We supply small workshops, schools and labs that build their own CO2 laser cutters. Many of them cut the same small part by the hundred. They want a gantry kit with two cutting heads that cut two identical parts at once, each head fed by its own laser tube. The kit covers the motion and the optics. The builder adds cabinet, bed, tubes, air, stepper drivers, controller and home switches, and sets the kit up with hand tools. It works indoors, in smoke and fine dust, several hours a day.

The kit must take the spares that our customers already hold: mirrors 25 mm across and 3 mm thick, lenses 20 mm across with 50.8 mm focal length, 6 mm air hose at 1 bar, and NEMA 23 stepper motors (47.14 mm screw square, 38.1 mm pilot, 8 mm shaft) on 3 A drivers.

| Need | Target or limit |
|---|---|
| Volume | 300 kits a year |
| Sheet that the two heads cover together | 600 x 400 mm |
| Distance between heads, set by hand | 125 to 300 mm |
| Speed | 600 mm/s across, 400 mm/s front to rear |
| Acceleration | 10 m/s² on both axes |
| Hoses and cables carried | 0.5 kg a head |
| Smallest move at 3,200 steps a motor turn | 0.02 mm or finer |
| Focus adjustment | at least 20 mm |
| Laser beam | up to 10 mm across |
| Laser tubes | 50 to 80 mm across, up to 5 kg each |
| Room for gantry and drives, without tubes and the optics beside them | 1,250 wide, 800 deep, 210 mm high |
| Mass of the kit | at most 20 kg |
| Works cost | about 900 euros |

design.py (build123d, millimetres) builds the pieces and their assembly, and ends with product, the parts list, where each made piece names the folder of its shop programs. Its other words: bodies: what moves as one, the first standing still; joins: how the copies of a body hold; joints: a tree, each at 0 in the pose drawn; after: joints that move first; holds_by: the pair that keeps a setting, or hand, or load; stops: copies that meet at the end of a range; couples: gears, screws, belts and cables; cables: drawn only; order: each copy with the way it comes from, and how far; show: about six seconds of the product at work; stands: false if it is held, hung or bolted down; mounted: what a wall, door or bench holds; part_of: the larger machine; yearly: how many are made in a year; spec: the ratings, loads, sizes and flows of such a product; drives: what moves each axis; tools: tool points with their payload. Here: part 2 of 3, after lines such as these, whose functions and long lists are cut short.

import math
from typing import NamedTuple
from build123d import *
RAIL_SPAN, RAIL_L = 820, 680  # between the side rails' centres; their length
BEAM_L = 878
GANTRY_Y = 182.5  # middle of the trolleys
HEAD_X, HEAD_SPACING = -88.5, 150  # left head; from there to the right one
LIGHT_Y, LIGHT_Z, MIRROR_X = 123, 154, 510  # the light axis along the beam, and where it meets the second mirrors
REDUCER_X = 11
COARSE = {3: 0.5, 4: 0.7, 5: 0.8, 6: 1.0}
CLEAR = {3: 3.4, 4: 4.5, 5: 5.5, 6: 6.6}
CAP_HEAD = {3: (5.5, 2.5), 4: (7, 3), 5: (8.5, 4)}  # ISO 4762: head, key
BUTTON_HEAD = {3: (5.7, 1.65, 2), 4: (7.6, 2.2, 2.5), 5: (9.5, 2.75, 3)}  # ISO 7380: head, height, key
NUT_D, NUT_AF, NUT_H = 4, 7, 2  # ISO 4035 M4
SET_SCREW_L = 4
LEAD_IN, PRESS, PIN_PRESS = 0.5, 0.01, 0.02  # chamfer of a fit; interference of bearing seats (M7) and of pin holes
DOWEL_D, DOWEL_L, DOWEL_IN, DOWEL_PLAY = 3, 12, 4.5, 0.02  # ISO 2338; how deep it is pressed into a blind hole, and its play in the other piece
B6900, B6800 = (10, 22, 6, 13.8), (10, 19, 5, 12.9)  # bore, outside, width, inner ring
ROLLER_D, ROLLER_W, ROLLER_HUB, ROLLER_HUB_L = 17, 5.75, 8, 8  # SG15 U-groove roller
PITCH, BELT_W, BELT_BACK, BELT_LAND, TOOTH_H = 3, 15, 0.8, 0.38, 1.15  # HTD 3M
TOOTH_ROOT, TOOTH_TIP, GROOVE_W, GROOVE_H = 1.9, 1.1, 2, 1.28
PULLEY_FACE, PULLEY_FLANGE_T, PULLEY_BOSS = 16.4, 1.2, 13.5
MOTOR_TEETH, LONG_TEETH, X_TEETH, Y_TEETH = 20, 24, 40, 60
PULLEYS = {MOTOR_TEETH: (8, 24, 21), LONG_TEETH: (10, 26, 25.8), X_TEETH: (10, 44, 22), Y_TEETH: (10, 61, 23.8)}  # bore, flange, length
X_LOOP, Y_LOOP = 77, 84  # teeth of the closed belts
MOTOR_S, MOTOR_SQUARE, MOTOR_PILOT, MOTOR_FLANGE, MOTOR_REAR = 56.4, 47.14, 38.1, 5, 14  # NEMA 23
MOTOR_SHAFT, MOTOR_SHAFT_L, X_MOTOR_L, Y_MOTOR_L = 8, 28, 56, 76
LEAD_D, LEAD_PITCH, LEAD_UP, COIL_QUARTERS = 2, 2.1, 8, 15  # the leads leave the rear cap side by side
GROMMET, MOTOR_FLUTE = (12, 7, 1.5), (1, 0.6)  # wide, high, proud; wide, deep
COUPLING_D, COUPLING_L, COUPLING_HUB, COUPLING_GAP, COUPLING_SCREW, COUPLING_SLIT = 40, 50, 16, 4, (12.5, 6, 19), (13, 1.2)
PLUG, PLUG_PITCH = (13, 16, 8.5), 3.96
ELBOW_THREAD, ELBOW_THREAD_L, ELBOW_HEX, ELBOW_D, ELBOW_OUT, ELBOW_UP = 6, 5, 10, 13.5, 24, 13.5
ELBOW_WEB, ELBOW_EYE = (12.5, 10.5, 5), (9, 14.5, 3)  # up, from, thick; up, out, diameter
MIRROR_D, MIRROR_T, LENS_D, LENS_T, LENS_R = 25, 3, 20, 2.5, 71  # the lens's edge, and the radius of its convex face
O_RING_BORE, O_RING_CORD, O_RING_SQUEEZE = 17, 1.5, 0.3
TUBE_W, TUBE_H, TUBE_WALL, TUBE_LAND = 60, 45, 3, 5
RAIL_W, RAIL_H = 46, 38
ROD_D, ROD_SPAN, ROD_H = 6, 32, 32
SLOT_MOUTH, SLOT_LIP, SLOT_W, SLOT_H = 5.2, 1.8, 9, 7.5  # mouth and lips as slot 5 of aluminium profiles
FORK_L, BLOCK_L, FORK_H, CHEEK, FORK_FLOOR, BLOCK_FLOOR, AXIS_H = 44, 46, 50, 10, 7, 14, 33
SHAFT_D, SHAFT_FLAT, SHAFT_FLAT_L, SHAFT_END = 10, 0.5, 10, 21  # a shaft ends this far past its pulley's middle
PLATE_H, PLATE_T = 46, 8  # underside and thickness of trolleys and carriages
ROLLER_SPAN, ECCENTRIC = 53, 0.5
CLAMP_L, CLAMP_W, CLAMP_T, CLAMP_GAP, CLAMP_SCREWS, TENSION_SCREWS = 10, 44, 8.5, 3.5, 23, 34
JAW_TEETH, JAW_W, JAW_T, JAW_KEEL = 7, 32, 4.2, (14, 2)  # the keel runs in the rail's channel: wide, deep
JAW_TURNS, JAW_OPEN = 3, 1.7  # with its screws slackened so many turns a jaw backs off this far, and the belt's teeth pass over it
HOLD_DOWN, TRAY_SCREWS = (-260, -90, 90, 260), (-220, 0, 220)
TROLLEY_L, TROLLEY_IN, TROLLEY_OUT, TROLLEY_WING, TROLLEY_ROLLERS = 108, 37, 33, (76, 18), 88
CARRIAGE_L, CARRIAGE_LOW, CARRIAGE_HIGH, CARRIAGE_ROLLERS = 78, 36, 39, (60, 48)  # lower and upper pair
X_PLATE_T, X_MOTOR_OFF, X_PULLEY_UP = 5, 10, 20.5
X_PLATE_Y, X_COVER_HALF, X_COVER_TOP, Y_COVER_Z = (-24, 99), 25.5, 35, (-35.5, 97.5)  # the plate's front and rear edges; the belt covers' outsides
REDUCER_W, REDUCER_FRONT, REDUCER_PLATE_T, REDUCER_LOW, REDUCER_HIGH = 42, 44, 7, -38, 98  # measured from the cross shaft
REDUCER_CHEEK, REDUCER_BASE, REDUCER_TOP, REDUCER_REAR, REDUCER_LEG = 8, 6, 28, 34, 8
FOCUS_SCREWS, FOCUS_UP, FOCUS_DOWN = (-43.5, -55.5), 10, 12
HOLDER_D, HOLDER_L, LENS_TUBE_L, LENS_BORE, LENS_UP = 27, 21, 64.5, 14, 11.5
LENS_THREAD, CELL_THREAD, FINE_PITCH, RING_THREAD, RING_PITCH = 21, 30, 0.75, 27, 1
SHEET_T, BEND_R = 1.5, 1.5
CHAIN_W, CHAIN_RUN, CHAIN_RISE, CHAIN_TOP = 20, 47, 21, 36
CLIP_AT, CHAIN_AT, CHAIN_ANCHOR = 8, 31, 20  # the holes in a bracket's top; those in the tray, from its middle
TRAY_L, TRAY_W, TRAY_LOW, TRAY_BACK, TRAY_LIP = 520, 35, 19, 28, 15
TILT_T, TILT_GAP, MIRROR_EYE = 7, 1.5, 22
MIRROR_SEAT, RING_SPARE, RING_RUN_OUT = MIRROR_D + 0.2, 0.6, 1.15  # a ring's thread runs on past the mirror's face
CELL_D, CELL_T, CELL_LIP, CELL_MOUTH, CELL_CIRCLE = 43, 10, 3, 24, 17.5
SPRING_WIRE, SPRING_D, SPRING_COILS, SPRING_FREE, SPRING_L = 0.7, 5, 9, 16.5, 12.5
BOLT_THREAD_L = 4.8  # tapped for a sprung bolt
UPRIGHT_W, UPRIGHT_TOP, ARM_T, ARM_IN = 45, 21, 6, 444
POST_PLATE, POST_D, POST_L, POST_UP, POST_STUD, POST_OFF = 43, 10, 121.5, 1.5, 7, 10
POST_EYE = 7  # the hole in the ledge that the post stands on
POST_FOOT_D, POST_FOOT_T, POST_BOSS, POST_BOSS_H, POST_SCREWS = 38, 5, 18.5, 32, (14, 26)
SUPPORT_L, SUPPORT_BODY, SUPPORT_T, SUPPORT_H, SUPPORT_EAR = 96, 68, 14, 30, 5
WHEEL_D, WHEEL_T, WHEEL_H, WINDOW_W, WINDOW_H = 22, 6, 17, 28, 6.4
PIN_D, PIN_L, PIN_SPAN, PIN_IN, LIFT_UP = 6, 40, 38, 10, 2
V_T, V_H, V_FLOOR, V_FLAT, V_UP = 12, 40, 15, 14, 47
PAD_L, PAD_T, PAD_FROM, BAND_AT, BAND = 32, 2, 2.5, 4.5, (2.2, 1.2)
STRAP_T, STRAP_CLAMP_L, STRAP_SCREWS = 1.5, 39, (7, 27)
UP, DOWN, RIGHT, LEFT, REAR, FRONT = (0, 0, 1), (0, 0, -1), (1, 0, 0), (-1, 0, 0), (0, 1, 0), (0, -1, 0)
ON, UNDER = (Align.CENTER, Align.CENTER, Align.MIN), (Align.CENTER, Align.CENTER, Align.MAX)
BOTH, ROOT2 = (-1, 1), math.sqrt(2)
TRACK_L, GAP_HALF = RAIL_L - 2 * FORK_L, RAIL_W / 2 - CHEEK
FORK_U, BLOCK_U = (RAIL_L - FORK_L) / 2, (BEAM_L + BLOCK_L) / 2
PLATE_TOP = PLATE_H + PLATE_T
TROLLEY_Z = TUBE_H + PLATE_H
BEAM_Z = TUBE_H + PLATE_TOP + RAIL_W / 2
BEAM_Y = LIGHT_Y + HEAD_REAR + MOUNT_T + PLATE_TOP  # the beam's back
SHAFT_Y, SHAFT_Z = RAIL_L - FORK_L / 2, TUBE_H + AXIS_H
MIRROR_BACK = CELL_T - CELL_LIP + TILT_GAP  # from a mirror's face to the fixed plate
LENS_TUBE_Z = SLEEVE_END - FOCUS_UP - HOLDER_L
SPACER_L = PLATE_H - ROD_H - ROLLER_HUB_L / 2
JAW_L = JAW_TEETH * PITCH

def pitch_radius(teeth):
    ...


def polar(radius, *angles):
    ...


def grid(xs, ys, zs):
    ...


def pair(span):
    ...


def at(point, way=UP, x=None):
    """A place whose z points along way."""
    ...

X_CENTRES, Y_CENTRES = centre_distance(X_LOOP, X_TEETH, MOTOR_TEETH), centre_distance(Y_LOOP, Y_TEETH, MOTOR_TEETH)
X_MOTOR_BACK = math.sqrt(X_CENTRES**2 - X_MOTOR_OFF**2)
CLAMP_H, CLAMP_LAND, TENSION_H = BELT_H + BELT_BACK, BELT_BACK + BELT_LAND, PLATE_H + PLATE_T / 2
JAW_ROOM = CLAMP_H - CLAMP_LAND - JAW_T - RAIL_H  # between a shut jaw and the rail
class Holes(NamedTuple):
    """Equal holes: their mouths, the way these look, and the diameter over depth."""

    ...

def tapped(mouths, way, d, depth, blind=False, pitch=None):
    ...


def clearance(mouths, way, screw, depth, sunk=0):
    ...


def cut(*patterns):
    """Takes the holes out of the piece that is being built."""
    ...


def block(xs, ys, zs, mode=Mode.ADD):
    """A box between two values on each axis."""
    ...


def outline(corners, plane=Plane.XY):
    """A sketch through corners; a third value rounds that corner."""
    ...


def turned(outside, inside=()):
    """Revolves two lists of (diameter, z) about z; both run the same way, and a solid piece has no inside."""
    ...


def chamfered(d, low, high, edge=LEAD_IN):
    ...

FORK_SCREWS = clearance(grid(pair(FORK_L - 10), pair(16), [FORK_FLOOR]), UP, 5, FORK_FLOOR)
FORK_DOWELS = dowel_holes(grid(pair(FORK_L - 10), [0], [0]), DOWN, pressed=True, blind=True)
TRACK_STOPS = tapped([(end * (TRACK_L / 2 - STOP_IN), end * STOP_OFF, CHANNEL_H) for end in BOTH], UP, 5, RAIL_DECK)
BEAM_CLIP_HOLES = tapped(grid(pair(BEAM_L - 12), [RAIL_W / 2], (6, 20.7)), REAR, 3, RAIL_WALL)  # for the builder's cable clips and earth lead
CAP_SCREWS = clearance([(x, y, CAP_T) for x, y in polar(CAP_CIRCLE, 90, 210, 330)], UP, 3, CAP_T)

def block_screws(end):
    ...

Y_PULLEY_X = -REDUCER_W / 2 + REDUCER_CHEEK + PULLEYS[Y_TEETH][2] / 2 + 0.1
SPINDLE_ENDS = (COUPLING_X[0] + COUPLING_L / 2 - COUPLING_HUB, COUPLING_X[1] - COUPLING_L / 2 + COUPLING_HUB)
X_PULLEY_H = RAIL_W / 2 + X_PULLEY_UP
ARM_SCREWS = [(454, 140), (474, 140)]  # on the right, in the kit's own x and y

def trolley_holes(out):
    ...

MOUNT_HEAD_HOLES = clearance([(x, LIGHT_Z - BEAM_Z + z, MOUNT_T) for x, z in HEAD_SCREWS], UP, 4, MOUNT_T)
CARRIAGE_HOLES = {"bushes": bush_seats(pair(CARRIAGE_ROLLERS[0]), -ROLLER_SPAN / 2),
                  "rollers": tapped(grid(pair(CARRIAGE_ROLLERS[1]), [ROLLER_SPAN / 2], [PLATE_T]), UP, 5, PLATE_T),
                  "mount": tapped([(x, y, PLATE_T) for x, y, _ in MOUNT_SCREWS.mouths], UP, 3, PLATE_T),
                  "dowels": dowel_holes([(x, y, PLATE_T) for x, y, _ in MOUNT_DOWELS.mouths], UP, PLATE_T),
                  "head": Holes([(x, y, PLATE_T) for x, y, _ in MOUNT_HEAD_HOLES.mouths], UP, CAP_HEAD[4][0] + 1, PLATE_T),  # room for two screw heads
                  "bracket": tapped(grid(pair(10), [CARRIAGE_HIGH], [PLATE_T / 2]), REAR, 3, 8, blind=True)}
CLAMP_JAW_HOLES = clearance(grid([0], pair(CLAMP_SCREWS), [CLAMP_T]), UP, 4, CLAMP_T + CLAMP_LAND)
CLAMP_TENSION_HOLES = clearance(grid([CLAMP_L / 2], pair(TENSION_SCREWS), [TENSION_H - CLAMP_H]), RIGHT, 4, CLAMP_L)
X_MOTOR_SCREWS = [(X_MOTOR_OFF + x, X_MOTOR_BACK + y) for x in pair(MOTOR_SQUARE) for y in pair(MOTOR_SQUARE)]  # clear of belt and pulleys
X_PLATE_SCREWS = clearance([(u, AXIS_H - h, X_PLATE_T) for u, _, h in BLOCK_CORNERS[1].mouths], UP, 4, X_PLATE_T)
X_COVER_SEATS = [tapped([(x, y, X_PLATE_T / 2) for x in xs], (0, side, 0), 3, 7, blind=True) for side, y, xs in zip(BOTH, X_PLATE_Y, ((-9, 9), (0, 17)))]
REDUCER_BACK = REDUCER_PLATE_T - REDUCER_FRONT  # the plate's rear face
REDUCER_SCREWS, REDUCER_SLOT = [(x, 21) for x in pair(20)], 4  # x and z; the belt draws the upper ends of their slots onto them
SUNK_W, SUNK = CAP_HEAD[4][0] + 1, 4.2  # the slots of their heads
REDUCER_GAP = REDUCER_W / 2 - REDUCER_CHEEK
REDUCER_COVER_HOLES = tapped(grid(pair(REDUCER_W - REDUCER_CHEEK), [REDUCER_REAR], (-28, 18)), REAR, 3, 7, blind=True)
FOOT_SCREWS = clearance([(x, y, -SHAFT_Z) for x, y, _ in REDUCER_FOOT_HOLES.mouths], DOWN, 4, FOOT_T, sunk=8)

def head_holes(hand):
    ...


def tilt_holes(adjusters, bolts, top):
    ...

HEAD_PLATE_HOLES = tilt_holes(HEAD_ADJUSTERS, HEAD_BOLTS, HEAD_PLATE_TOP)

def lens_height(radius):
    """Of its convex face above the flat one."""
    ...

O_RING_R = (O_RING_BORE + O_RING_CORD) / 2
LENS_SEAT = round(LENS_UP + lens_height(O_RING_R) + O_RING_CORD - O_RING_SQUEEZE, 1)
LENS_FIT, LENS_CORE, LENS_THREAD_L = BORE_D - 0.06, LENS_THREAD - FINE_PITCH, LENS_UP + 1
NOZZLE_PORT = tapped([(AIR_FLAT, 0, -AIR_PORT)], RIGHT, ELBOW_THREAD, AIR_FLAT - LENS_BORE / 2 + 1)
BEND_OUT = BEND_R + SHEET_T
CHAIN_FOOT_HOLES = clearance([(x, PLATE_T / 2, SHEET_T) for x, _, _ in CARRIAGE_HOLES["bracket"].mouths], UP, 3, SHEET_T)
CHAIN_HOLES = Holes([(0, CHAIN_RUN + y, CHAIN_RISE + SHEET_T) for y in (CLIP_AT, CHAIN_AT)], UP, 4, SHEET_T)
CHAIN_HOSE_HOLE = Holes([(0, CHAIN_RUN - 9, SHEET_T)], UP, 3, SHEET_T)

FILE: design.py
def make_chain_bracket():
    """It carries 0.5 kg, and is no handle. The outer hole takes the end of a 10 x 10 cable chain, 17 wide, over the tray; the others take hose clips."""
    run, rise, end = CHAIN_RUN, CHAIN_RISE, CHAIN_RUN + CHAIN_TOP
    side = [(0, 0), (run, 0, BEND_OUT), (run, rise, BEND_R), (end, rise), (end, rise + SHEET_T), (run - SHEET_T, rise + SHEET_T, BEND_OUT), (run - SHEET_T, SHEET_T, BEND_R), (0, SHEET_T)]
    with BuildPart() as bracket:
        extrude(outline(side, Plane.YZ), CHAIN_W / 2, both=True)
        cut(CHAIN_FOOT_HOLES, CHAIN_HOLES, CHAIN_HOSE_HOLE)
    return bracket.part


TRAY_HOLES = clearance(grid(TRAY_SCREWS, [SHEET_T], [TRAY_LOW]), REAR, 5, SHEET_T)
TRAY_ANCHORS = Holes(grid(pair(2 * CHAIN_ANCHOR), [CHAIN_RUN + CHAIN_AT - PLATE_TOP], [SHEET_T]), UP, CHAIN_HOLES.d, SHEET_T)  # each chain's fixed end, in line with its bracket


def make_chain_tray():
    inner = TRAY_W - SHEET_T
    side = [(0, TRAY_BACK), (0, 0, BEND_OUT), (TRAY_W, 0, BEND_OUT), (TRAY_W, TRAY_LIP), (inner, TRAY_LIP), (inner, SHEET_T, BEND_R), (SHEET_T, SHEET_T, BEND_R), (SHEET_T, TRAY_BACK)]
    with BuildPart() as tray:
        extrude(outline(side, Plane.YZ), TRAY_L / 2, both=True)
        cut(TRAY_HOLES, TRAY_ANCHORS)
    return tray.part


# ================================================================ belt covers: in the axes of the X motor plate and of the reducer
FOLD_NOTCH = BEND_OUT + 0.5  # a fold ends this far from a corner
X_COVER_Y = (X_PLATE_Y[0] - SHEET_T, X_PLATE_Y[1] + SHEET_T + 0.3)  # with a little play along the plate
X_COVER_HOLES = [clearance([(x, y, z) for x, _, z in seats.mouths], seats.way, 3, SHEET_T) for seats, y in zip(X_COVER_SEATS, X_COVER_Y)]
Y_COVER_HOLES = clearance([(x, REDUCER_REAR + SHEET_T, z) for x, _, z in REDUCER_COVER_HOLES.mouths], REAR, 3, SHEET_T)


def hood(low, ends):
    """The section of the X cover: two walls folded down from its top."""
    (a, b), top, inner = ends, X_COVER_TOP, X_COVER_TOP - SHEET_T
    return [(a, low), (a + SHEET_T, low), (a + SHEET_T, inner, BEND_R), (b - SHEET_T, inner, BEND_R), (b - SHEET_T, low), (b, low), (b, top, BEND_OUT), (a, top, BEND_OUT)]


def make_x_drive_cover():
    """Its front and rear walls are screwed to the plate's edges, and reach 2 mm below the plate to leave sheet under the holes; the side walls end just above it."""
    front, rear = X_COVER_Y
    with BuildPart() as cover:
        extrude(outline(hood(X_PLATE_T + 0.5, pair(2 * X_COVER_HALF)), Plane.XZ.offset(-front - FOLD_NOTCH)), rear - front - 2 * FOLD_NOTCH, dir=REAR)
        extrude(outline(hood(-2, X_COVER_Y), Plane.YZ), X_COVER_HALF - FOLD_NOTCH, both=True)
        cut(*X_COVER_HOLES)
    return cover.part


def make_y_drive_cover():
    """It closes the reducer's rear, top and right side; its tongue lies under the wheel, between the cheeks."""
    back, out, half, (low, high) = REDUCER_REAR, REDUCER_REAR + SHEET_T, REDUCER_W / 2, Y_COVER_Z
    top = [(-25, high - SHEET_T), (back, high - SHEET_T, BEND_R), (back, 0), (out, 0), (out, high, BEND_OUT), (-25, high)]
    side = [(0, back), (half - SHEET_T, back, BEND_R), (half - SHEET_T, REDUCER_BACK + 1), (half, REDUCER_BACK + 1), (half, out, BEND_OUT), (0, out)]
    tongue = [(-30, low), (out, low, BEND_OUT), (out, 0), (back, 0), (back, low + SHEET_T, BEND_R), (-30, low + SHEET_T)]
    with BuildPart() as cover:
        block(pair(REDUCER_W), (back, out), (low + FOLD_NOTCH, REDUCER_TOP - 2))
        extrude(outline(top, Plane.YZ.offset(-half)), REDUCER_W - FOLD_NOTCH, dir=RIGHT)
        extrude(outline(side, Plane.XY.offset(REDUCER_TOP + 0.5)), high - FOLD_NOTCH - REDUCER_TOP - 0.5, dir=UP)
        extrude(outline(tongue, Plane.YZ), REDUCER_GAP - 0.5, both=True)
        cut(Y_COVER_HOLES)
    return cover.part


# ================================================================ first and second mirrors: y is up
CELL_TOP, PLATE_BACK, CELL_CORE = CELL_T - CELL_LIP, MIRROR_BACK + TILT_T, CELL_THREAD - FINE_PITCH
CELL_ADJUSTERS, CELL_BOLTS = polar(CELL_CIRCLE, 90, 210, 330), polar(CELL_CIRCLE, 30, 150, 270)
CELL_OUTSIDE = chamfered(CELL_D, -CELL_LIP, CELL_TOP)
CELL_INSIDE = [(CELL_THREAD, -CELL_LIP), (CELL_THREAD, RING_SPARE), (CELL_CORE, RING_SPARE), (CELL_CORE, RING_SPARE + RING_RUN_OUT),
               (MIRROR_SEAT, RING_SPARE + RING_RUN_OUT), (MIRROR_SEAT, MIRROR_T), (MIRROR_EYE, MIRROR_T), (MIRROR_EYE, CELL_TOP)]
CELL_BOLT_HOLES = tapped([(x, y, CELL_TOP) for x, y in CELL_BOLTS], UP, 3, BOLT_THREAD_L, blind=True)
CELL_PIN_HOLE = Holes([(0, CELL_D / 2, MIRROR_T + 0.5)], REAR, 2, (CELL_D - MIRROR_EYE) / 2 + 0.5)  # a pin through it lifts the mirror off its seat


def make_mirror_cell():
    """Mirror and ring go in from the front, and come out there while the cell stays aimed."""
    with BuildPart() as cell:
        turned(CELL_OUTSIDE, CELL_INSIDE)
        cut(CELL_BOLT_HOLES, CELL_PIN_HOLE)
    return cell.part


UPRIGHT_LOW = TROLLEY_Z - LIGHT_Z
CELL_PLATE_HOLES = tilt_holes(CELL_ADJUSTERS, CELL_BOLTS, PLATE_BACK)
UPRIGHT_FOOT_HOLES = tapped(grid(pair(28), [UPRIGHT_LOW], [MIRROR_BACK + TILT_T / 2]), FRONT, 3, 8, blind=True)


def make_mirror_upright():
    with BuildPart() as upright:
        block(pair(UPRIGHT_W), (UPRIGHT_LOW, UPRIGHT_TOP), (MIRROR_BACK, PLATE_BACK))
        cut(*CELL_PLATE_HOLES, UPRIGHT_FOOT_HOLES)
    return upright.part


def behind_mirror(across, back):
    """A point of the mirror arm, whose origin lies under the right second mirror."""
    return ((across + back) / ROOT2, (across - back) / ROOT2)


ARM_FRONT, ARM_SLOT_L = GANTRY_Y - TROLLEY_L / 2 + 2 - LIGHT_Y, 10
ARM_REAR = ARM_FRONT + 50
ARM_OUTLINE = [(ARM_IN - MIRROR_X, ARM_FRONT), (-UPRIGHT_W / ROOT2 - ARM_FRONT, ARM_FRONT, 6), behind_mirror(-UPRIGHT_W / 2, PLATE_BACK),
               behind_mirror(UPRIGHT_W / 2, PLATE_BACK), (UPRIGHT_W / ROOT2 - ARM_REAR, ARM_REAR), (ARM_IN - MIRROR_X, ARM_REAR)]
ARM_SLOTS = [(x - MIRROR_X, y - LIGHT_Y) for x, y in ARM_SCREWS]
ARM_HOLES = clearance([(*behind_mirror(x, z), ARM_T / 2) for x, _, z in UPRIGHT_FOOT_HOLES.mouths], UP, 3, ARM_T)


def make_mirror_arm():
    """Turned over, it serves the left side."""
    with BuildPart() as arm:
        with BuildSketch():
            add(outline(ARM_OUTLINE))
            with Locations(*ARM_SLOTS):
                SlotOverall(ARM_SLOT_L, CLEAR[4], mode=Mode.SUBTRACT)
        extrude(amount=ARM_T / 2, both=True)
        cut(ARM_HOLES)
    return arm.part


POST_PLATE_STUD_HOLE = tapped([(POST_OFF, -POST_PLATE / 2, MIRROR_BACK + TILT_T / 2)], FRONT, 4, POST_STUD + 1.5, blind=True)


def make_post_plate():
    with BuildPart() as plate:
        block(pair(POST_PLATE), pair(POST_PLATE), (MIRROR_BACK, PLATE_BACK))
        cut(*CELL_PLATE_HOLES, POST_PLATE_STUD_HOLE)
    return plate.part


POST_OUTSIDE = [*chamfered(POST_D, 0, POST_L), (3.1, POST_L), (3.1, POST_L + 1.5), (4, POST_L + 1.5), (4, POST_L + POST_STUD - LEAD_IN), (3, POST_L + POST_STUD)]


def make_mirror_post():
    with BuildPart() as post:
        turned(POST_OUTSIDE)
    return post.part


POST_FOOT_OUTSIDE = [(POST_FOOT_D, 0), (POST_FOOT_D, POST_FOOT_T - LEAD_IN), (POST_FOOT_D - 2 * LEAD_IN, POST_FOOT_T), (POST_BOSS, POST_FOOT_T),
                     (POST_BOSS, POST_BOSS_H - LEAD_IN), (POST_BOSS - 2 * LEAD_IN, POST_BOSS_H)]
POST_BORE = POST_D + 0.2
POST_FOOT_INSIDE = [(POST_EYE, 0), (POST_EYE, POST_UP), (POST_BORE, POST_UP), (POST_BORE, POST_BOSS_H - LEAD_IN), (POST_BORE + 2 * LEAD_IN, POST_BOSS_H)]
POST_FOOT_SCREWS = tapped(grid([0], [-POST_BOSS / 2], POST_SCREWS), FRONT, 4, (POST_BOSS - POST_D) / 2 + 1)
POST_NOTCH, POST_SLOT = 14.5, 10  # two open slots for M5 bolts end at this radius


def make_post_foot():
    with BuildPart() as foot:
        turned(POST_FOOT_OUTSIDE, POST_FOOT_INSIDE)
        with BuildSketch():
            with PolarLocations(POST_NOTCH + POST_SLOT / 2, 2):
                SlotCenterToCenter(POST_SLOT, CLEAR[5])
        extrude(amount=POST_FOOT_T, mode=Mode.SUBTRACT)
        cut(POST_FOOT_SCREWS)
    return foot.part


# ================================================================ tube supports: x across the tube
SUPPORT_PINS = Holes(grid(pair(PIN_SPAN), [0], [SUPPORT_H]), UP, PIN_D + 0.1, SUPPORT_H, fit=True)
SUPPORT_ROD = clearance([(0, 0, SUPPORT_H)], UP, 6, SUPPORT_H)
SUPPORT_BENCH_HOLES = clearance(grid(pair((SUPPORT_L + SUPPORT_BODY) / 2), [0], [SUPPORT_EAR]), UP, 5, SUPPORT_EAR)
SUPPORT_LOCKS = tapped(grid(pair(PIN_SPAN), [-SUPPORT_T / 2], [23.5]), FRONT, 4, SUPPORT_T / 2 - 1.5)
WINDOW_OUTLINE = [(x * WINDOW_W / 2, WHEEL_H + z * WINDOW_H, 2.5) for x, z in ((-1, 0), (1, 0), (1, 1), (-1, 1))]


def make_support_base():
    with BuildPart() as base:
        block(pair(SUPPORT_L), pair(SUPPORT_T), (0, SUPPORT_EAR))
        block(pair(SUPPORT_BODY), pair(SUPPORT_T), (0, SUPPORT_H))
        extrude(outline(WINDOW_OUTLINE, Plane.XZ), SUPPORT_T, both=True, mode=Mode.SUBTRACT)
        cut(SUPPORT_PINS, SUPPORT_ROD, SUPPORT_BENCH_HOLES, SUPPORT_LOCKS)
    return base.part


V_RIM = V_FLAT / 2 + V_H - V_FLOOR
V_OUTLINE = [(-SUPPORT_BODY / 2, 0), (SUPPORT_BODY / 2, 0), (SUPPORT_BODY / 2, V_H), (V_RIM, V_H), (V_FLAT / 2, V_FLOOR, 3.5),
             (-V_FLAT / 2, V_FLOOR, 3.5), (-V_RIM, V_H), (-SUPPORT_BODY / 2, V_H)]
V_PINS = Holes(grid(pair(PIN_SPAN), [0], [0]), DOWN, PIN_D - PIN_PRESS, PIN_IN + 1, blind=True, fit=True)
V_ROD = tapped([(0, 0, 0)], DOWN, 6, PIN_IN, blind=True)
V_STRAP_HOLES = [tapped(grid([side * SUPPORT_BODY / 2], [0], STRAP_SCREWS), (side, 0, 0), 4, 8, blind=True) for side in BOTH]
PAD_PLACE = Pos(V_FLAT / 2, 0, V_FLOOR) * Rot(0, -45, 0) * Pos(PAD_FROM, 0, 0)
PAD_LOW, PAD_HIGH = [tuple((PAD_PLACE * Pos(along, 0, PAD_T)).position)[::2] for along in (0, PAD_L)]  # x and z of its upper corners


def make_v_block():
    with BuildPart() as cradle:
        extrude(outline(V_OUTLINE, Plane.XZ), V_T / 2, both=True)
        cut(V_PINS, V_ROD, *V_STRAP_HOLES)
    return cradle.part


WHEEL_PROFILE = chamfered(WHEEL_D, 0, WHEEL_T), [(6, 0), (6, WHEEL_T)]


def make_thumb_wheel():
    with BuildPart() as wheel:
        turned(*WHEEL_PROFILE)
    return wheel.part


def make_tube_pad():
    with BuildPart() as pad:
        block((0, PAD_L), pair(V_T), (0, PAD_T))
    return pad.part


STRAP_CLAMP_HOLES = clearance(grid(STRAP_SCREWS, [0], [SHEET_T]), UP, 4, SHEET_T)


def make_strap_clamp():
    with BuildPart() as clamp:
        block((V_H - STRAP_CLAMP_L, V_H), pair(V_T), (0, SHEET_T))
        cut(STRAP_CLAMP_HOLES)
    return clamp.part


# ================================================================ bought parts
def socket(key, top, depth):
    with BuildSketch(Plane.XY.offset(top)) as hexagon:
        RegularPolygon(key / 2, 6, major_radius=False)
    extrude(hexagon.sketch, -depth, mode=Mode.SUBTRACT)


def shank(d, length):
    return [(0.76 * d, -length), (d, 0.12 * d - length), (d, 0)]


def make_cap_screw(d, length):
    head, key = CAP_HEAD[d]
    with BuildPart() as screw:
        turned([*shank(d, length), (head, 0), (head, 0.9 * d), (0.9 * head, d)])
        socket(key, d, 0.55 * d)
    return screw.part


def make_button_screw(d, length):
    head, height, key = BUTTON_HEAD[d]
    with BuildPart() as screw:
        turned([*shank(d, length), (head, 0), (head, 0.15 * height), (0.9 * head, 0.45 * height), (0.7 * head, 0.78 * height), (0.45 * head, height)])
        socket(key, height, 0.6 * height)
    return screw.part


def make_set_screw():
    with BuildPart() as screw:
        turned(shank(4, SET_SCREW_L))
        socket(2, 0, 1.6)
    return screw.part


def make_hexagon_nut():
    with BuildPart() as nut:
        with BuildSketch():
            RegularPolygon(NUT_AF / 2, 6, major_radius=False)
            Circle(NUT_D / 2, mode=Mode.SUBTRACT)
        extrude(amount=NUT_H)
    return nut.part


def make_slot_nut():
    side = [(-4, 0), (-4, -2.4), (-2.7, -3.7), (2.7, -3.7), (4, -2.4), (4, 0), (2.4, 0), (2.4, 0.8), (-2.4, 0.8), (-2.4, 0)]
    with BuildPart() as nut:
        extrude(outline(side, Plane.YZ.offset(-4)), 11.5, dir=RIGHT)
        with Locations((5.5, 0, -3.5)):
            Sphere(1)
        Cylinder(2.5, 10, mode=Mode.SUBTRACT)
    return nut.part


def make_pin(low):
    with BuildPart() as pin:
        turned(chamfered(PIN_D, low, low + PIN_L, 0.6))
    return pin.part


def make_dowel():
    with BuildPart() as dowel:
        turned(chamfered(DOWEL_D, 0, DOWEL_L, 0.3))
    return dowel.part


def make_o_ring():
    with BuildPart() as ring:
        Torus(O_RING_R, O_RING_CORD / 2)
    return ring.part


def make_bearing_inner(bore, outside, width, ring):
    with BuildPart() as inner:
        turned([(ring, 0), (ring, width)], [(bore, 0), (bore, width)])
    return inner.part


def make_bearing_outer(bore, outside, width, ring):
    race = outside - (ring - bore)
    with BuildPart() as outer:
        turned(chamfered(outside, 0, width, 0.3), [(race, 0), (race, 0.3), (ring + 0.1, 0.3), (ring + 0.1, width - 0.3), (race, width - 0.3), (race, width)])
    return outer.part


def make_roller_hub():
    with BuildPart() as hub:
        Cylinder(ROLLER_HUB / 2, ROLLER_HUB_L)
        Hole(2.5)
    return hub.part


def make_roller_ring():
    with BuildPart() as ring:
        Cylinder(ROLLER_D / 2, ROLLER_W)
        Torus((ROLLER_SPAN - ROD_SPAN) / 2 + 0.1, ROD_D / 2 + 0.1, mode=Mode.SUBTRACT)
        Hole(ROLLER_HUB / 2 + 0.05)
    return ring.part


def make_pulley(teeth, phase=None):
    """Flanged, with two set screws between the teeth, along x and y; phase: where the first groove lies."""
    bore, flange, length = PULLEYS[teeth]
    tip, face = pitch_radius(teeth) - BELT_LAND, PULLEY_FACE / 2
    with BuildPart() as pulley:
        with BuildSketch():
            Circle(tip)
            with PolarLocations(tip, teeth, 180 / teeth if phase is None else phase):
                Rectangle(2 * GROOVE_H, GROOVE_W, mode=Mode.SUBTRACT)
        extrude(amount=face, both=True)
        for side in BOTH:
            with Locations((0, 0, side * (face + PULLEY_FLANGE_T / 2))):
                Cylinder(flange / 2, PULLEY_FLANGE_T)
            with Locations((0, 0, side * (face + PULLEY_FLANGE_T))):
                Cylinder(tip - 2.5, 0.8)
        Cylinder(PULLEY_BOSS / 2, length)
        Hole(bore / 2)
        cut(*[Holes([tuple(tip * v for v in way)], way, 4, tip - bore / 2 + 1) for way in (RIGHT, REAR)])
    return pulley.part


def belt_point(first, second, distance, along, out):
    """The point that lies along a belt, clockwise from the top of its first pulley, and out from the pitch line."""
    r1, r2 = pitch_radius(first), pitch_radius(second)
    slant = math.asin((r1 - r2) / distance)
    run, wrap, sin, cos = distance * math.cos(slant), r2 * (math.pi - 2 * slant), math.sin(slant), math.cos(slant)
    if along < run:
        return (r1 + out) * sin + along * cos, (r1 + out) * cos - along * sin
    if (along := along - run) < wrap:
        angle = math.pi / 2 - slant - along / r2
        return distance + (r2 + out) * math.cos(angle), (r2 + out) * math.sin(angle)
    if (along := along - wrap) < run:
        return distance + (r2 + out) * sin - along * cos, -(r2 + out) * cos - along * sin
    angle = slant - math.pi / 2 - (along - run) / r1
    return (r1 + out) * math.cos(angle), (r1 + out) * math.sin(angle)


def tooth_angles(first, second, distance, loop):
    """Where a belt's tooth lies on its first and on its second pulley."""
    teeth = [belt_point(first, second, distance, (k + 0.5) * PITCH, 0) for k in range(loop)]
    (x1, y1), (x2, y2) = min(teeth), max(teeth)
    return math.degrees(math.atan2(y1, x1)), math.degrees(math.atan2(y2, x2 - distance))


def long_loop(distance):
    return round(2 * distance / PITCH) + LONG_TEETH


def make_belt(first, second, distance, loop):
    tooth = [(-TOOTH_ROOT / 2, -BELT_LAND), (-TOOTH_TIP / 2, -BELT_LAND - TOOTH_H), (TOOTH_TIP / 2, -BELT_LAND - TOOTH_H), (TOOTH_ROOT / 2, -BELT_LAND)]
    inside = [belt_point(first, second, distance, (k + 0.5) * PITCH + along, out) for k in range(loop) for along, out in tooth]
    r1, r2 = pitch_radius(first) + BELT_BACK, pitch_radius(second) + BELT_BACK
    sin = (r1 - r2) / distance
    (x1, y1), (x2, y2) = [(x + r * sin, r * math.sqrt(1 - sin**2)) for x, r in ((0, r1), (distance, r2))]
    with BuildPart() as belt:
        with BuildLine() as back:
            Line((x1, y1), (x2, y2))
            ThreePointArc((x2, y2), (distance + r2, 0), (x2, -y2))
            Line((x2, -y2), (x1, -y1))
            ThreePointArc((x1, -y1), (-r1, 0), (x1, y1))
        extrude(Face(back.wire(), [Wire.make_polygon(inside)]).moved(Pos(0, 0, -BELT_W / 2)), BELT_W, dir=UP, clean=False)
    return belt.part


MOTOR_SCREWS = grid(pair(MOTOR_SQUARE), pair(MOTOR_SQUARE), [-MOTOR_FLANGE])
X_FLANGE_HOLES, Y_FLANGE_HOLES = tapped(MOTOR_SCREWS, DOWN, 4, MOTOR_FLANGE), Holes(MOTOR_SCREWS, DOWN, 5.1, MOTOR_FLANGE)


def make_motor_case(length, flange_holes):
    """The flange's face is z = 0; the leads leave at -y."""
    with BuildPart() as case:
        with BuildSketch():
            RectangleRounded(MOTOR_S, MOTOR_S, 4)
        extrude(amount=-MOTOR_FLANGE)
        for top, low, less in ((MOTOR_FLANGE, 14, 0), (14, length - MOTOR_REAR, 0.6), (length - MOTOR_REAR, length, 0)):  # front cap, stator, rear cap
            with BuildSketch(Plane.XY.offset(-top)):
                Rectangle(MOTOR_S - less, MOTOR_S - less)
                with PolarLocations(MOTOR_SQUARE / ROOT2 + 5, 4, 45):
                    SlotCenterToCenter(10, 9.6, mode=Mode.SUBTRACT)
                with Locations(*[(1.2 * x, 1.2 * y) for x, y, _ in MOTOR_SCREWS]):
                    Rectangle(18, 18, mode=Mode.SUBTRACT)
            extrude(amount=top - low)
        Cylinder(MOTOR_PILOT / 2, 1.6, align=ON)
        cut(Holes([(0, 0, 1.6)], UP, MOTOR_SHAFT + 0.1, 12), flange_holes, Holes([(0, 0, -length)], DOWN, 44, 0.4))
        (wide, high, proud), (flute, deep) = GROMMET, MOTOR_FLUTE
        block(pair(flute), (-MOTOR_S / 2, deep - MOTOR_S / 2), (LEAD_UP - length, -MOTOR_FLANGE), Mode.SUBTRACT)
        block(pair(wide), (-MOTOR_S / 2 - proud, deep - MOTOR_S / 2), [LEAD_UP - length + z for z in pair(high)])
        block(pair(4 * LEAD_PITCH + 1), (-MOTOR_S / 2 - proud, 2 - MOTOR_S / 2), (LEAD_UP - length - 1.5, LEAD_UP - length + 1.5), Mode.SUBTRACT)
    return case.part


def make_motor_shaft():
    with BuildPart() as shaft:
        turned(chamfered(MOTOR_SHAFT, -10.3, MOTOR_SHAFT_L))
        block((MOTOR_SHAFT / 2 - SHAFT_FLAT, MOTOR_SHAFT), pair(MOTOR_SHAFT), (MOTOR_SHAFT_L - 20, MOTOR_SHAFT_L), Mode.SUBTRACT)
    return shaft.part


COUPLING_SCREWS = [(COUPLING_SCREW[0], COUPLING_SCREW[1], side * COUPLING_SCREW[2]) for side in BOTH]


def make_coupling():
    """Two hubs, slit along and across, and a middle ring, joined by two packs of steel discs."""
    hub, (across, slit) = COUPLING_L / 2 - COUPLING_HUB, COUPLING_SLIT
    with BuildPart() as coupling:
        turned(chamfered(COUPLING_D, COUPLING_GAP - hub, hub - COUPLING_GAP))
        for side in BOTH:
            with Locations((0, 0, side * (hub - COUPLING_GAP / 2))):
                Cylinder(COUPLING_D / 2 - 1.5, 0.8)
                with PolarLocations(14.5, 4, 45):
                    Cylinder(3.8, COUPLING_GAP)
            turned(chamfered(COUPLING_D, *sorted((side * hub, side * COUPLING_L / 2))))
            block((0, COUPLING_D / 2), pair(slit), (side * across, side * COUPLING_L / 2), Mode.SUBTRACT)
            block((0, COUPLING_D / 2), pair(COUPLING_D), (side * across, side * (across + slit)), Mode.SUBTRACT)
        Hole(SHAFT_D / 2)
        for x, y, z in COUPLING_SCREWS:
            cut(Holes([(x, COUPLING_D / 2, z)], REAR, 4.4, COUPLING_D / 2, counterbore=(7.6, COUPLING_D / 2 - y)), Holes([(x, 0, z)], REAR, 4, COUPLING_D / 2))
    return coupling.part


def make_mirror():
    with BuildPart() as mirror_disc:
        turned(chamfered(MIRROR_D, 0, MIRROR_T, 0.2))
    return mirror_disc.part


def make_lens():
    """Plano-convex, the flat side down."""
    with BuildPart() as lens:
        with BuildSketch(Plane.XZ):
            with BuildLine():
                Polyline((0, lens_height(0)), (0, 0), (LENS_D / 2, 0), (LENS_D / 2, LENS_T))
                TangentArc((0, lens_height(0)), (LENS_D / 2, LENS_T), tangent=(1, 0))
            make_face()
        revolve(axis=Axis.Z)
    return lens.part


def make_elbow_stud():
    with BuildPart() as stud:
        with BuildSketch():
            RegularPolygon(ELBOW_HEX / 2, 6, major_radius=False)
        extrude(amount=6)
        turned([*shank(ELBOW_THREAD, ELBOW_THREAD_L), (ELBOW_THREAD, 10)])
        Hole(1.5)
    return stud.part


def make_elbow_body():
    """The hose comes in from +x."""
    with BuildPart() as body:
        turned([(ELBOW_D - 2, 6.1), (ELBOW_D - 1, 7), (ELBOW_D - 1, ELBOW_OUT - 1)])
        with Locations(at((-ELBOW_D / 2, 0, ELBOW_OUT), RIGHT)):
            Cylinder(ELBOW_D / 2, ELBOW_UP + ELBOW_D / 2, align=ON)
        fillet(body.faces().sort_by(Axis.X)[0].edges(), 3)
        (high, start, thick), (x, z, eye) = ELBOW_WEB, ELBOW_EYE
        extrude(outline([(0, start), (high, start, 3), (high, ELBOW_OUT), (0, ELBOW_OUT)], Plane.XZ), thick / 2, both=True)
        cut(Holes([(x, thick / 2, z)], REAR, eye, thick))
        cut(Holes([(0, 0, 6.1)], DOWN, 3, ELBOW_OUT - 6.1, counterbore=(ELBOW_THREAD, 4)), Holes([(ELBOW_UP, 0, ELBOW_OUT)], RIGHT, 6.1, ELBOW_UP + 1, counterbore=(8, 5)))
    return body.part


def make_elbow_collar():
    with BuildPart() as collar:
        turned([(8, -5), (8, 0.8), (ELBOW_D + 0.5, 0.8), (ELBOW_D + 0.5, 2.4), (ELBOW_D - 0.5, 3)], [(6.1, -5), (6.1, 2), (8, 3)])
    return collar.part


def make_motor_plug():
    length, width, height = PLUG
    with BuildPart() as plug:
        block((0, length), pair(width), (0, height))
        block((4, length), pair(PLUG_PITCH), (height, height + 1.5))  # latch and key
        poles = [(k - 1.5) * PLUG_PITCH for k in range(4)]
        cut(Holes(grid([length], poles, [height / 2]), RIGHT, 1.5, 5), Holes(grid([0], poles, [height / 2]), LEFT, LEAD_D + 0.6, 4))
    return plug.part


def make_tube_strap():
    """It lies in the V as delivered. Over a tube of 50 to 80 it is stretched by an eighth to twice its length, and draws the tube onto the pads."""
    side, slant = SUPPORT_BODY / 2, math.tan(math.radians(22.5))
    under = [(0, PAD_LOW[1]), PAD_LOW, PAD_HIGH, (side, V_H), (side, V_H - STRAP_CLAMP_L)]
    over = [(0, PAD_LOW[1] + STRAP_T), (PAD_LOW[0] - slant * STRAP_T, PAD_LOW[1] + STRAP_T), (PAD_HIGH[0] - slant * STRAP_T, PAD_HIGH[1] + STRAP_T, STRAP_T),
            (side + STRAP_T, V_H + STRAP_T, STRAP_T), (side + STRAP_T, V_H - STRAP_CLAMP_L)]
    with BuildPart() as strap:
        extrude(outline([*under, *over[::-1]], Plane.XZ), V_T / 2, both=True)
        cut(Holes(grid([side + STRAP_T], [0], STRAP_SCREWS), RIGHT, CLEAR[4], STRAP_T))
        mirror(about=Plane.YZ)
    return strap.part


def make_band():
    """Two of them keep the strap in the V until the tube goes in."""
    height = PAD_LOW[1] + STRAP_T
    with BuildPart() as band:
        with BuildSketch(Plane.YZ):
            with Locations((0, height / 2)):
                RectangleRounded(V_T + 2 * BAND[1], height + 2 * BAND[1], BAND[1])
                Rectangle(V_T, height, mode=Mode.SUBTRACT)
        extrude(amount=BAND[0] / 2, both=True)
    return band.part


# ================================================================ where each copy stands, and when it goes in
PLACES, BODIES, JOINS, JOINTS, COUPLES = {}, {"frame": []}, [], [], []


def point(place, local=(0, 0, 0)):
    return [round(v, 4) for v in (place * Pos(*local)).position]


def way_of(place, local=UP):
    return [round(v, 6) for v in (place * Pos(*local)).position - place.position]


def copy(piece, place, body):
    PLACES.setdefault(piece, []).append(place)
    name = f"{piece}-{len(PLACES[piece])}"
    BODIES.setdefault(body, []).append(name)
    return name


class Bench:
    """The steps that build the kit, or a group of it. A way is given in the copy's own axes."""

    def __init__(self, body="frame"):
        self.body, self.steps = body, []

    def step(self, names, way, travel):
        self.steps.append({"put": names, "from": list(way), "travel": travel} if self.steps else {"put": names})
        return names

    def put(self, piece, place, way=UP, travel=30, body=None):
        return self.step([copy(piece, place, body or self.body)], way_of(place, way), travel)[0]

    def put_all(self, piece, places, way=UP, travel=30, body=None):
        return self.step([copy(piece, place, body or self.body) for place in places], way_of(places[0], way), travel)

    def screws(self, kind, d, length, places, body=None):
        return self.put_all(f"{kind} M{d}x{length}", places, UP, length + 2, body)

    def unit(self, parts, place, way=UP, travel=30):
        """The parts of one bought unit: (piece, body)."""
        return self.step([copy(piece, place, body) for piece, body in parts], way_of(place, way), travel)

    def thread(self, piece, place, how="threaded"):
        self.steps.append({"put": [name := copy(piece, place, self.body)], "in_place": how})
        return name

    def group(self, name, bench, way, travel):
        self.steps.append({"group": name, "steps": bench.steps})
        self.steps.append({"put": [f"@{name}"], "from": list(way), "travel": travel})


def hinge(name, on, place):
    JOINTS.append({"name": name, "type": "hinge", "on": on, "moves": name, "at": point(place), "axis": way_of(place)})


def bearing(bench, size, place, housing, rotor, way=UP, travel=45):
    """The outer ring is pressed in. The shaft, ground to h6, is pushed through the inner ring by hand, and its pulley locates it."""
    outer, _ = bench.unit([(f"Bearing {size} outer ring", bench.body), (f"Bearing {size} inner ring", rotor)], place, way, travel)
    JOINS.append([outer, housing, "press"])


def capped_bearing(bench, place, rotor):
    """The cap with its bearing; place is the mouth of the bore."""
    aside = Bench(bench.body)
    cap = aside.put("Bearing cap", place)
    bearing(aside, 6900, place * Pos(0, 0, -CHEEK), cap, rotor, DOWN, 10)
    bench.group(f"{cap} with bearing", aside, way_of(place), 15)
    bench.screws("Button screw", 3, 10, [place * p for p in CAP_SCREWS.places()])


def set_screws(bench, pulley, teeth, rotor):
    radius = PULLEYS[teeth][0] / 2 + SET_SCREW_L
    for top, way in (((radius - SHAFT_FLAT, 0, 0), RIGHT), ((0, radius, 0), REAR)):
        bench.put("Set screw", pulley * at(top, way), UP, pitch_radius(teeth), rotor)


def long_pulley(fork, outward):
    """A fork's pulley, with one set screw up and one toward the open end."""
    return fork * at((0, 0, AXIS_H), (0, outward, 0), UP)


def fill_fork(bench, fork, name, outward, rotor):
    """Bearings, pulley and cap of a fork or the idler block; gives the pulley."""
    axis = fork * Pos(0, 0, AXIS_H) * Rot(-90, 0, 0)
    bearing(bench, 6900, axis * Pos(0, 0, -GAP_HALF - B6900[2]), name, rotor)
    pulley = bench.put("Pulley 24T", long_pulley(fork, outward), RIGHT, 35, rotor)
    capped_bearing(bench, axis * Pos(0, 0, RAIL_W / 2), rotor)
    return pulley


def idler(bench, fork, name, outward, rotor):
    pulley = fill_fork(bench, fork, name, outward, rotor)
    bench.put("Idler axle", fork * at((0, -SHAFT_END, AXIS_H), REAR, UP), UP, 50, rotor)
    set_screws(bench, long_pulley(fork, outward), LONG_TEETH, rotor)
    hinge(rotor, bench.body, fork * at((0, 0, AXIS_H), REAR))
    return pulley


def dowels(bench, name, place, holes, depth=DOWEL_IN):
    """Pressed this deep into a piece."""
    JOINS.extend([dowel, name, "press"] for dowel in bench.put_all("Dowel", [place * p for p in holes.places(depth)], UP, depth + 2))


def rail_fork(bench, fork):
    """Two dowels aim it across its base tube."""
    aside = Bench(bench.body)
    name = aside.put("Rail fork", fork)
    dowels(aside, name, fork, FORK_DOWELS)
    bench.group(f"{name} with dowels", aside, UP, 30)
    bench.screws("Cap screw", 5, 12, [fork * p for p in FORK_SCREWS.places()])
    return name


def rail_with_rods(bench, piece, rod, rail):
    name = bench.put(piece, rail)
    rods = [bench.put(rod, rail * at((0, side * ROD_SPAN / 2, ROD_H), RIGHT, REAR), (side, 0, 0), 2 * ROD_D) for side in BOTH]
    JOINS.extend([r, name, "crimp"] for r in rods)
    return rods


def slot_nuts(bench, rail, spots, length):
    for u in spots:
        bench.put("Slot nut", rail * at((u, 0, SLOT_LIP), DOWN, RIGHT), RIGHT, length / 2 - u + 10)

def jaw_with_screws(bench, clamp, name, released):
    """Two screws draw the jaw against its block, with 2.5 N m. released: they are slackened to set the heads' spacing."""
    place, mouths = clamp * Pos((CLAMP_L - JAW_L) / 2, 0, -CLAMP_LAND), [clamp * p for p in CLAMP_JAW_HOLES.places()]
    if not released:
        jaw = bench.put("Clamp jaw", place, DOWN, 10)
        bench.screws("Button screw", 4, 14, mouths)
        return jaw
    joint = f"jaw of {name}"
    jaw, backed_off = bench.put("Clamp jaw", place, DOWN, 10, joint), {f"screw {k} of {name}": 360 * JAW_TURNS for k in (1, 2)}
    SETTINGS.append({"name": joint, "type": "slide", "on": bench.body, "moves": joint, "at": point(place), "axis": way_of(place, DOWN),
                     "range": [0, JAW_ROOM], "after": backed_off, "holds_by": [jaw, name]})
    for turn, mouth in zip(backed_off, mouths):
        screw, = bench.screws("Button screw", 4, 14, [mouth], turn)
        SETTINGS.append({"name": turn, "type": "screw", "pitch": COARSE[4], "on": joint, "moves": turn, "at": point(mouth), "axis": way_of(mouth),
                         "range": [0, round(360 * (JAW_T / COARSE[4] + 1))], "comes_out": True, "holds_by": [screw, name]})
    RELEASE.update({**backed_off, joint: JAW_OPEN})
    return jaw


def rollers_and_clamps(bench, plate, length, holes, slide, rods, released=False):
    """Four rollers under a trolley or carriage plate, and a belt clamp at each end; gives the jaws. The belt is threaded through while they are slack."""
    bushes = [plate * Pos(x, y, z) * Rot(0, 0, 180 * (x > 0)) for x, y, z in holes["bushes"].mouths]
    bench.put_all("Eccentric bush", bushes, UP, 12)
    spots = [(x - math.copysign(ECCENTRIC, x), y) for x, y, _ in holes["bushes"].mouths] + [m[:2] for m in holes["rollers"].mouths]
    bench.put_all("Roller spacer", [plate * Pos(x, y, -SPACER_L) for x, y in spots], DOWN, 15)
    for x, y in spots:
        place, body = plate * Pos(x, y, ROD_H - PLATE_H), f"roller {len(PLACES.get('Roller ring', [])) + 1}"
        _, ring = bench.unit([("Roller hub", bench.body), ("Roller ring", body)], place, DOWN, 15)
        hinge(body, bench.body, place)
        COUPLES.append({"follows": body, "drive": slide, "between": [ring, rods[y > 0]], "friction": True})
    bench.screws("Roller screw", 5, 25, [plate * at((x, y, -SPACER_L - ROLLER_HUB_L), DOWN) for x, y in spots])
    jaws = []
    for turn in (0, 180):
        aside, clamp = Bench(bench.body), plate * Rot(0, 0, turn) * Pos(length / 2 + CLAMP_GAP + CLAMP_L / 2, 0, CLAMP_H - PLATE_H)
        name = aside.put("Clamp block", clamp)
        aside.screws("Cap screw", 4, 20, [clamp * p for p in CLAMP_TENSION_HOLES.places()])
        aside.put_all("Hexagon nut", [clamp * at(m, LEFT, REAR) * Pos(0, 0, CLAMP_L) for m in CLAMP_TENSION_HOLES.mouths], UP, 14)
        jaws.append(jaw_with_screws(aside, clamp, name, released))
        bench.group(f"{name} with jaw", aside, way_of(clamp, RIGHT), JAW_L)
    return jaws


def adjusters(bench, plate, holes):
    """Three adjusters with lock nuts push a mirror."""
    mouths = [plate * p for p in holes[0].places()]
    bench.put_all("Lock nut", mouths, UP, 10)
    bench.put_all("Adjuster", [p * Pos(0, 0, -TILT_T - TILT_GAP) for p in mouths], UP, 16)


def sprung_bolts(bench, plate, holes):
    """These pull a mirror against its adjusters."""
    mouths = [plate * p for p in holes[1].places()]
    bench.put_all("Mirror spring", mouths, UP, 15)
    bench.screws("Cap screw", 3, 25, [p * Pos(0, 0, SPRING_L) for p in mouths])


def mirror_mount(body, piece, holes, place):
    """A first or second mirror, built on its fixed plate."""
    bench = Bench(body)
    bench.put(piece, place)
    adjusters(bench, place, holes)
    bench.put("Mirror cell", place, DOWN, 15)
    sprung_bolts(bench, place, holes)
    bench.put("Mirror", place, DOWN, 12)
    bench.put("Cell ring", place * at((0, 0, 0), DOWN, RIGHT), UP, 10)
    return bench


def cutting_head(hand, place, mount, body):
    """A head on its mount, with mirror and lens tube."""
    bench, side = Bench(body), body.split()[0]
    shell = bench.put(f"Head body {side}", place)
    dowels(bench, shell, place, head_holes(hand)["dowels"])
    bench.put("Head mount", mount, DOWN, 15)
    bench.screws("Cap screw", 4, 10, [mount * at((x, y, 0), DOWN) for x, y, _ in MOUNT_HEAD_HOLES.mouths])
    facing = place * Rot(0, 0, 90 - 90 * hand)
    tilt, slope = Bench(body), facing * Rot(0, 45, 0)
    tilt.put("Head mirror plate", slope)
    tilt.put("Mirror", slope, UP, 12)
    tilt.put("Mirror ring", slope * Pos(0, 0, MIRROR_T), UP, 10)
    adjusters(tilt, slope, HEAD_PLATE_HOLES)
    bench.group(f"{side} head mirror", tilt, way_of(slope), 20)
    sprung_bolts(bench, slope, HEAD_PLATE_HOLES)
    lens, low = Bench(f"{side} lens"), facing * Pos(0, 0, LENS_TUBE_Z)
    tube = lens.put("Lens tube", low)
    lens.put("Lens O-ring", low * Pos(0, 0, LENS_SEAT - (O_RING_CORD - O_RING_SQUEEZE) / 2), DOWN, 20)
    lens.put("Lens", low * Pos(0, 0, LENS_UP), DOWN, 20)
    lens.put("Lens ring", low * at((0, 0, LENS_UP), DOWN), UP, 20)
    lens.put("Nozzle", low, DOWN, 12)
    port = low * at(NOZZLE_PORT.mouths[0], RIGHT, UP)
    swivel = f"{side} elbow"
    elbow = [copy("Elbow stud", port, lens.body), copy("Elbow body", port, swivel), copy("Elbow collar", port * at((ELBOW_UP, 0, ELBOW_OUT), RIGHT), swivel)]
    lens.step(elbow, way_of(port), 8)
    bench.group(f"{side} lens tube", lens, DOWN, 45)
    screws = bench.put_all("Focus screw", [place * at((0, -LENS_FIT / 2, z), FRONT) for z in FOCUS_SCREWS], UP, 10)
    # Below its range the tube pulls out of the sleeve, for the lens to be cleaned.
    SETTINGS.append({"name": f"{side} focus", "type": "turn-slide", "on": body, "moves": lens.body, "at": point(low), "axis": UP,
                     "range": {"slide": [-FOCUS_DOWN, FOCUS_UP], "turn": [-180, 180]}, "comes_out": True, "holds_by": [screws[1], tube]})
    SETTINGS.append({"name": swivel, "type": "hinge", "on": lens.body, "moves": swivel, "at": point(port), "axis": way_of(port), "holds_by": elbow[:2]})
    STOPS.append({"joint": f"{side} focus.slide", "at": FOCUS_UP, "between": [tube, shell]})
    return bench


def carriage(x, body, rods, released):
    """Gives the bench and the jaws."""
    bench, plate = Bench(body), BEAM * Pos(x, 0, PLATE_H)
    bench.put("Carriage plate", plate)
    jaws = rollers_and_clamps(bench, plate, CARRIAGE_L, CARRIAGE_HOLES, "X", rods, released)
    bracket = Pos(x, BEAM_Y - PLATE_TOP, BEAM_Z + CARRIAGE_HIGH)
    bench.put("Chain bracket", bracket)
    bench.screws("Button screw", 3, 8, [bracket * p for p in CHAIN_FOOT_HOLES.places()])
    return bench, jaws


def motor(bench, axis, place, spin, rotor):
    """A stepper; spin turns the shaft so that its pulley meshes with the belt."""
    names = [copy(f"{axis} motor case", place, bench.body), copy(f"{axis} motor shaft", place * Rot(0, 0, spin), rotor)]
    bench.step(names, way_of(place, DOWN), 35)
    hinge(rotor, bench.body, place)
    return names


def turn_between(frame, other):
    """The angle about z from one frame's x to another's."""
    x, y, _ = way_of(frame.inverse() * other, RIGHT)
    return math.degrees(math.atan2(y, x))


SETTINGS, STOPS, RELEASE = [], [], {}
SIDES = {-1: "left", 1: "right"}
RAILS = {side: Pos(side * RAIL_SPAN / 2, RAIL_L / 2, TUBE_H) * Rot(0, 0, 90) for side in BOTH}
BEAM = Pos(0, BEAM_Y, BEAM_Z) * Rot(90, 0, 0)
REDUCER = Pos(REDUCER_X, SHAFT_Y, SHAFT_Z)
kit = Bench()

# Side rails, with their rear forks
Y_RODS, REAR_FORKS, REAR_PULLEYS = {}, {}, {}
for side, rail in RAILS.items():
    bench = Bench()
    Y_RODS[side] = rail_with_rods(bench, "Track", "Y rod", rail * Rot(0, 0, 90 + 90 * side))[::-side]
    slot_nuts(bench, rail, HOLD_DOWN, TRACK_L)
    bench.put("Base tube", rail * Pos(0, 0, -TUBE_H), DOWN)
    bench.put_all("Cap screw M5x12", [rail * at((u, 0, -TUBE_LAND), DOWN) for u in HOLD_DOWN], UP, TUBE_H + 10)
    fork = rail * Pos(FORK_U, 0, 0) * Rot(0, 0, 90 - 90 * side)
    REAR_PULLEYS[side] = fill_fork(bench, fork, rail_fork(bench, fork), side, "cross shaft")
    REAR_FORKS[side] = fork
    kit.group(f"{SIDES[side]} rail", bench, UP, 100)

# The beam, with its carriages and the X drive
gantry = Bench("gantry")
X_RODS = rail_with_rods(gantry, "Beam", "X rod", BEAM)
slot_nuts(gantry, BEAM, TRAY_SCREWS, BEAM_L)
tray = Pos(0, BEAM_Y, BEAM_Z - TRAY_LOW)
gantry.put("Chain tray", tray, REAR)
gantry.screws("Button screw", 5, 8, [tray * p for p in TRAY_HOLES.places()])
HEADS, X_JAWS = dict(zip(BOTH, (HEAD_X, HEAD_X + HEAD_SPACING))), {}
for side, x in HEADS.items():
    bench, X_JAWS[side] = carriage(x, f"{SIDES[side]} head", X_RODS, released=side > 0)
    gantry.group(f"{SIDES[side]} carriage", bench, (side, 0, 0), BEAM_L / 2)
gantry.screws("Cap screw", 3, 5, [BEAM * p for p in BEAM_CLIP_HOLES.places()])
end = BEAM * Pos(-BLOCK_U, 0, 0)
name = gantry.put("Idler block", end, LEFT)
gantry.screws("Cap screw", 5, 50, [end * p for p in block_screws(-1).places()])
X_IDLER = idler(gantry, end, name, -1, "X idler")
end = BEAM * Pos(BLOCK_U, 0, 0)
name = gantry.put("Drive block", end, RIGHT)
gantry.screws("Cap screw", 5, 50, [end * p for p in block_screws(1).places()])
spindle = long_pulley(end, 1)
bearing(gantry, 6800, spindle * Pos(0, 0, -GAP_HALF - B6800[2]), name, "X spindle")
X_PULLEY = gantry.put("Pulley 24T", spindle, RIGHT, 35, "X spindle")
gantry.put("Spindle collar", spindle * Pos(0, 0, GAP_HALF - 0.1), UP, 15, "X spindle")
bearing(gantry, 6900, spindle * Pos(0, 0, RAIL_W / 2 - B6900[2]), name, "X spindle", UP, 10)
gantry.put("X spindle", spindle * Pos(0, 0, -SHAFT_END), UP, 50, "X spindle")
set_screws(gantry, spindle, LONG_TEETH, "X spindle")
hinge("X spindle", "gantry", spindle)
x_plate = Pos(BLOCK_U, BEAM_Y - AXIS_H, BEAM_Z + RAIL_W / 2)
x_loop = x_plate * Pos(0, 0, X_PULLEY_UP) * Rot(0, 0, math.degrees(math.atan2(X_MOTOR_BACK, X_MOTOR_OFF)))
X_MOTOR = x_plate * Pos(X_MOTOR_OFF, X_MOTOR_BACK, 0) * Rot(0, 0, 90)
large, small = tooth_angles(X_TEETH, MOTOR_TEETH, X_CENTRES, X_LOOP)
X_PHASE, spin = large + turn_between(spindle, x_loop), (small + turn_between(X_MOTOR, x_loop) - 180 / MOTOR_TEETH) % (360 / MOTOR_TEETH) - 90
gantry.put("X motor plate", x_plate, UP, 40)
gantry.screws("Button screw", 4, 12, [x_plate * p for p in X_PLATE_SCREWS.places()])
X_DRIVE = motor(gantry, "X", X_MOTOR, spin, "X rotor")
gantry.screws("Motor screw", 4, 10, [x_plate * Pos(x, y, X_PLATE_T) for x, y in X_MOTOR_SCREWS])
pinion = X_MOTOR * Pos(0, 0, X_PULLEY_UP) * Rot(0, 0, spin)
gantry.put("Pulley collar", spindle * Pos(0, 0, RAIL_W / 2), UP, 40, "X spindle")
X_PAIR = [gantry.put("Pulley 20T", pinion, UP, 25, "X rotor"), gantry.put("Pulley 40T", spindle * Pos(0, 0, X_PULLEY_H), UP, 25, "X spindle")]
set_screws(gantry, pinion, MOTOR_TEETH, "X rotor")
set_screws(gantry, spindle * Pos(0, 0, X_PULLEY_H), X_TEETH, "X spindle")
gantry.thread("X reduction belt", x_loop, "wound")  # over the flanges, with the motor slid in; the motor is then drawn back and its screws tightened
gantry.put("X drive cover", x_plate, UP, 40)
for holes in X_COVER_HOLES:
    gantry.screws("Button screw", 3, 8, [x_plate * p for p in holes.places()])
X_BELT = gantry.thread("X belt", BEAM * Pos(-BLOCK_U, 0, AXIS_H) * Rot(90, 0, 0))

# Trolleys and second mirrors
Y_JAWS = {}
for side, rail in RAILS.items():
    bench, plate, holes = Bench("gantry"), rail * Pos(GANTRY_Y - RAIL_L / 2, 0, PLATE_H), trolley_holes(-side)
    dowels(bench, bench.put(f"Trolley plate {SIDES[side]}", plate), plate, holes["dowels"], PLATE_T)
    Y_JAWS[side] = rollers_and_clamps(bench, plate, TROLLEY_L, holes, "Y", Y_RODS[side])
    gantry.group(f"{SIDES[side]} trolley", bench, DOWN, 30)
    gantry.screws("Cap screw", 4, 12, [plate * p for p in holes["beam"].places()[:4]])
    gantry.screws("Cap screw", 4, 8, [plate * p for p in holes["beam"].places()[4:]])
    place = at((side * MIRROR_X, LIGHT_Y, LIGHT_Z), (side, -1, 0), (1, side, 0))
    bench = mirror_mount("gantry", "Mirror upright", CELL_PLATE_HOLES, place)
    bench.put("Mirror arm", Pos(side * MIRROR_X, LIGHT_Y, TROLLEY_Z - ARM_T / 2) * Rot(0, 90 - 90 * side, 0), (0, 0, -side))
    bench.screws("Button screw", 3, 12, [place * p for p in UPRIGHT_FOOT_HOLES.places(-ARM_T)])
    gantry.group(f"{SIDES[side]} second mirror", bench, (side, 0, 0), 60)
    gantry.screws("Button screw", 4, 12, [plate * p for p in holes["arm"].places(-ARM_T)])
kit.group("gantry", gantry, FRONT, GANTRY_Y + 100)

# Stop screws and front forks
Y_STOPS, FRONT_PULLEYS = {}, {}
for side, rail in RAILS.items():
    Y_STOPS[side] = kit.screws("Cap screw", 5, 6, [rail * Rot(0, 0, 90 + 90 * side) * p for p in TRACK_STOPS.places()])[::-side]
    fork = rail * Pos(-FORK_U, 0, 0) * Rot(0, 0, 90 + 90 * side)
    FRONT_PULLEYS[side] = idler(kit, fork, rail_fork(kit, fork), side, f"{SIDES[side]} idler")

# The Y reducer
bench, axis = Bench(), REDUCER * at((0, 0, 0), RIGHT, REAR)
name = bench.put("Reducer block", REDUCER)
bearing(bench, 6900, axis * Pos(0, 0, -REDUCER_GAP - B6900[2]), name, "cross shaft")
wheel = axis * Pos(0, 0, Y_PULLEY_X)
y_loop = wheel * Rot(0, 0, 90)
Y_PAIR = [bench.put("Pulley 60T", wheel, RIGHT, 70, "cross shaft")]
capped_bearing(bench, axis * Pos(0, 0, REDUCER_W / 2), "cross shaft")
Y_SHAFT = bench.put("Y spindle", axis * Pos(0, 0, SPINDLE_ENDS[0]), UP, 70, "cross shaft")
set_screws(bench, wheel, Y_TEETH, "cross shaft")
hinge("cross shaft", "frame", axis)
bench.put("Reducer foot", REDUCER, DOWN)
bench.screws("Cap screw", 4, 20, [REDUCER * p for p in FOOT_SCREWS.places()])
bench.put("Reducer plate", REDUCER, FRONT)
bench.screws("Cap screw", 4, 8, [REDUCER * at((x, SUNK - REDUCER_FRONT, z), FRONT) for x, z in REDUCER_SCREWS])
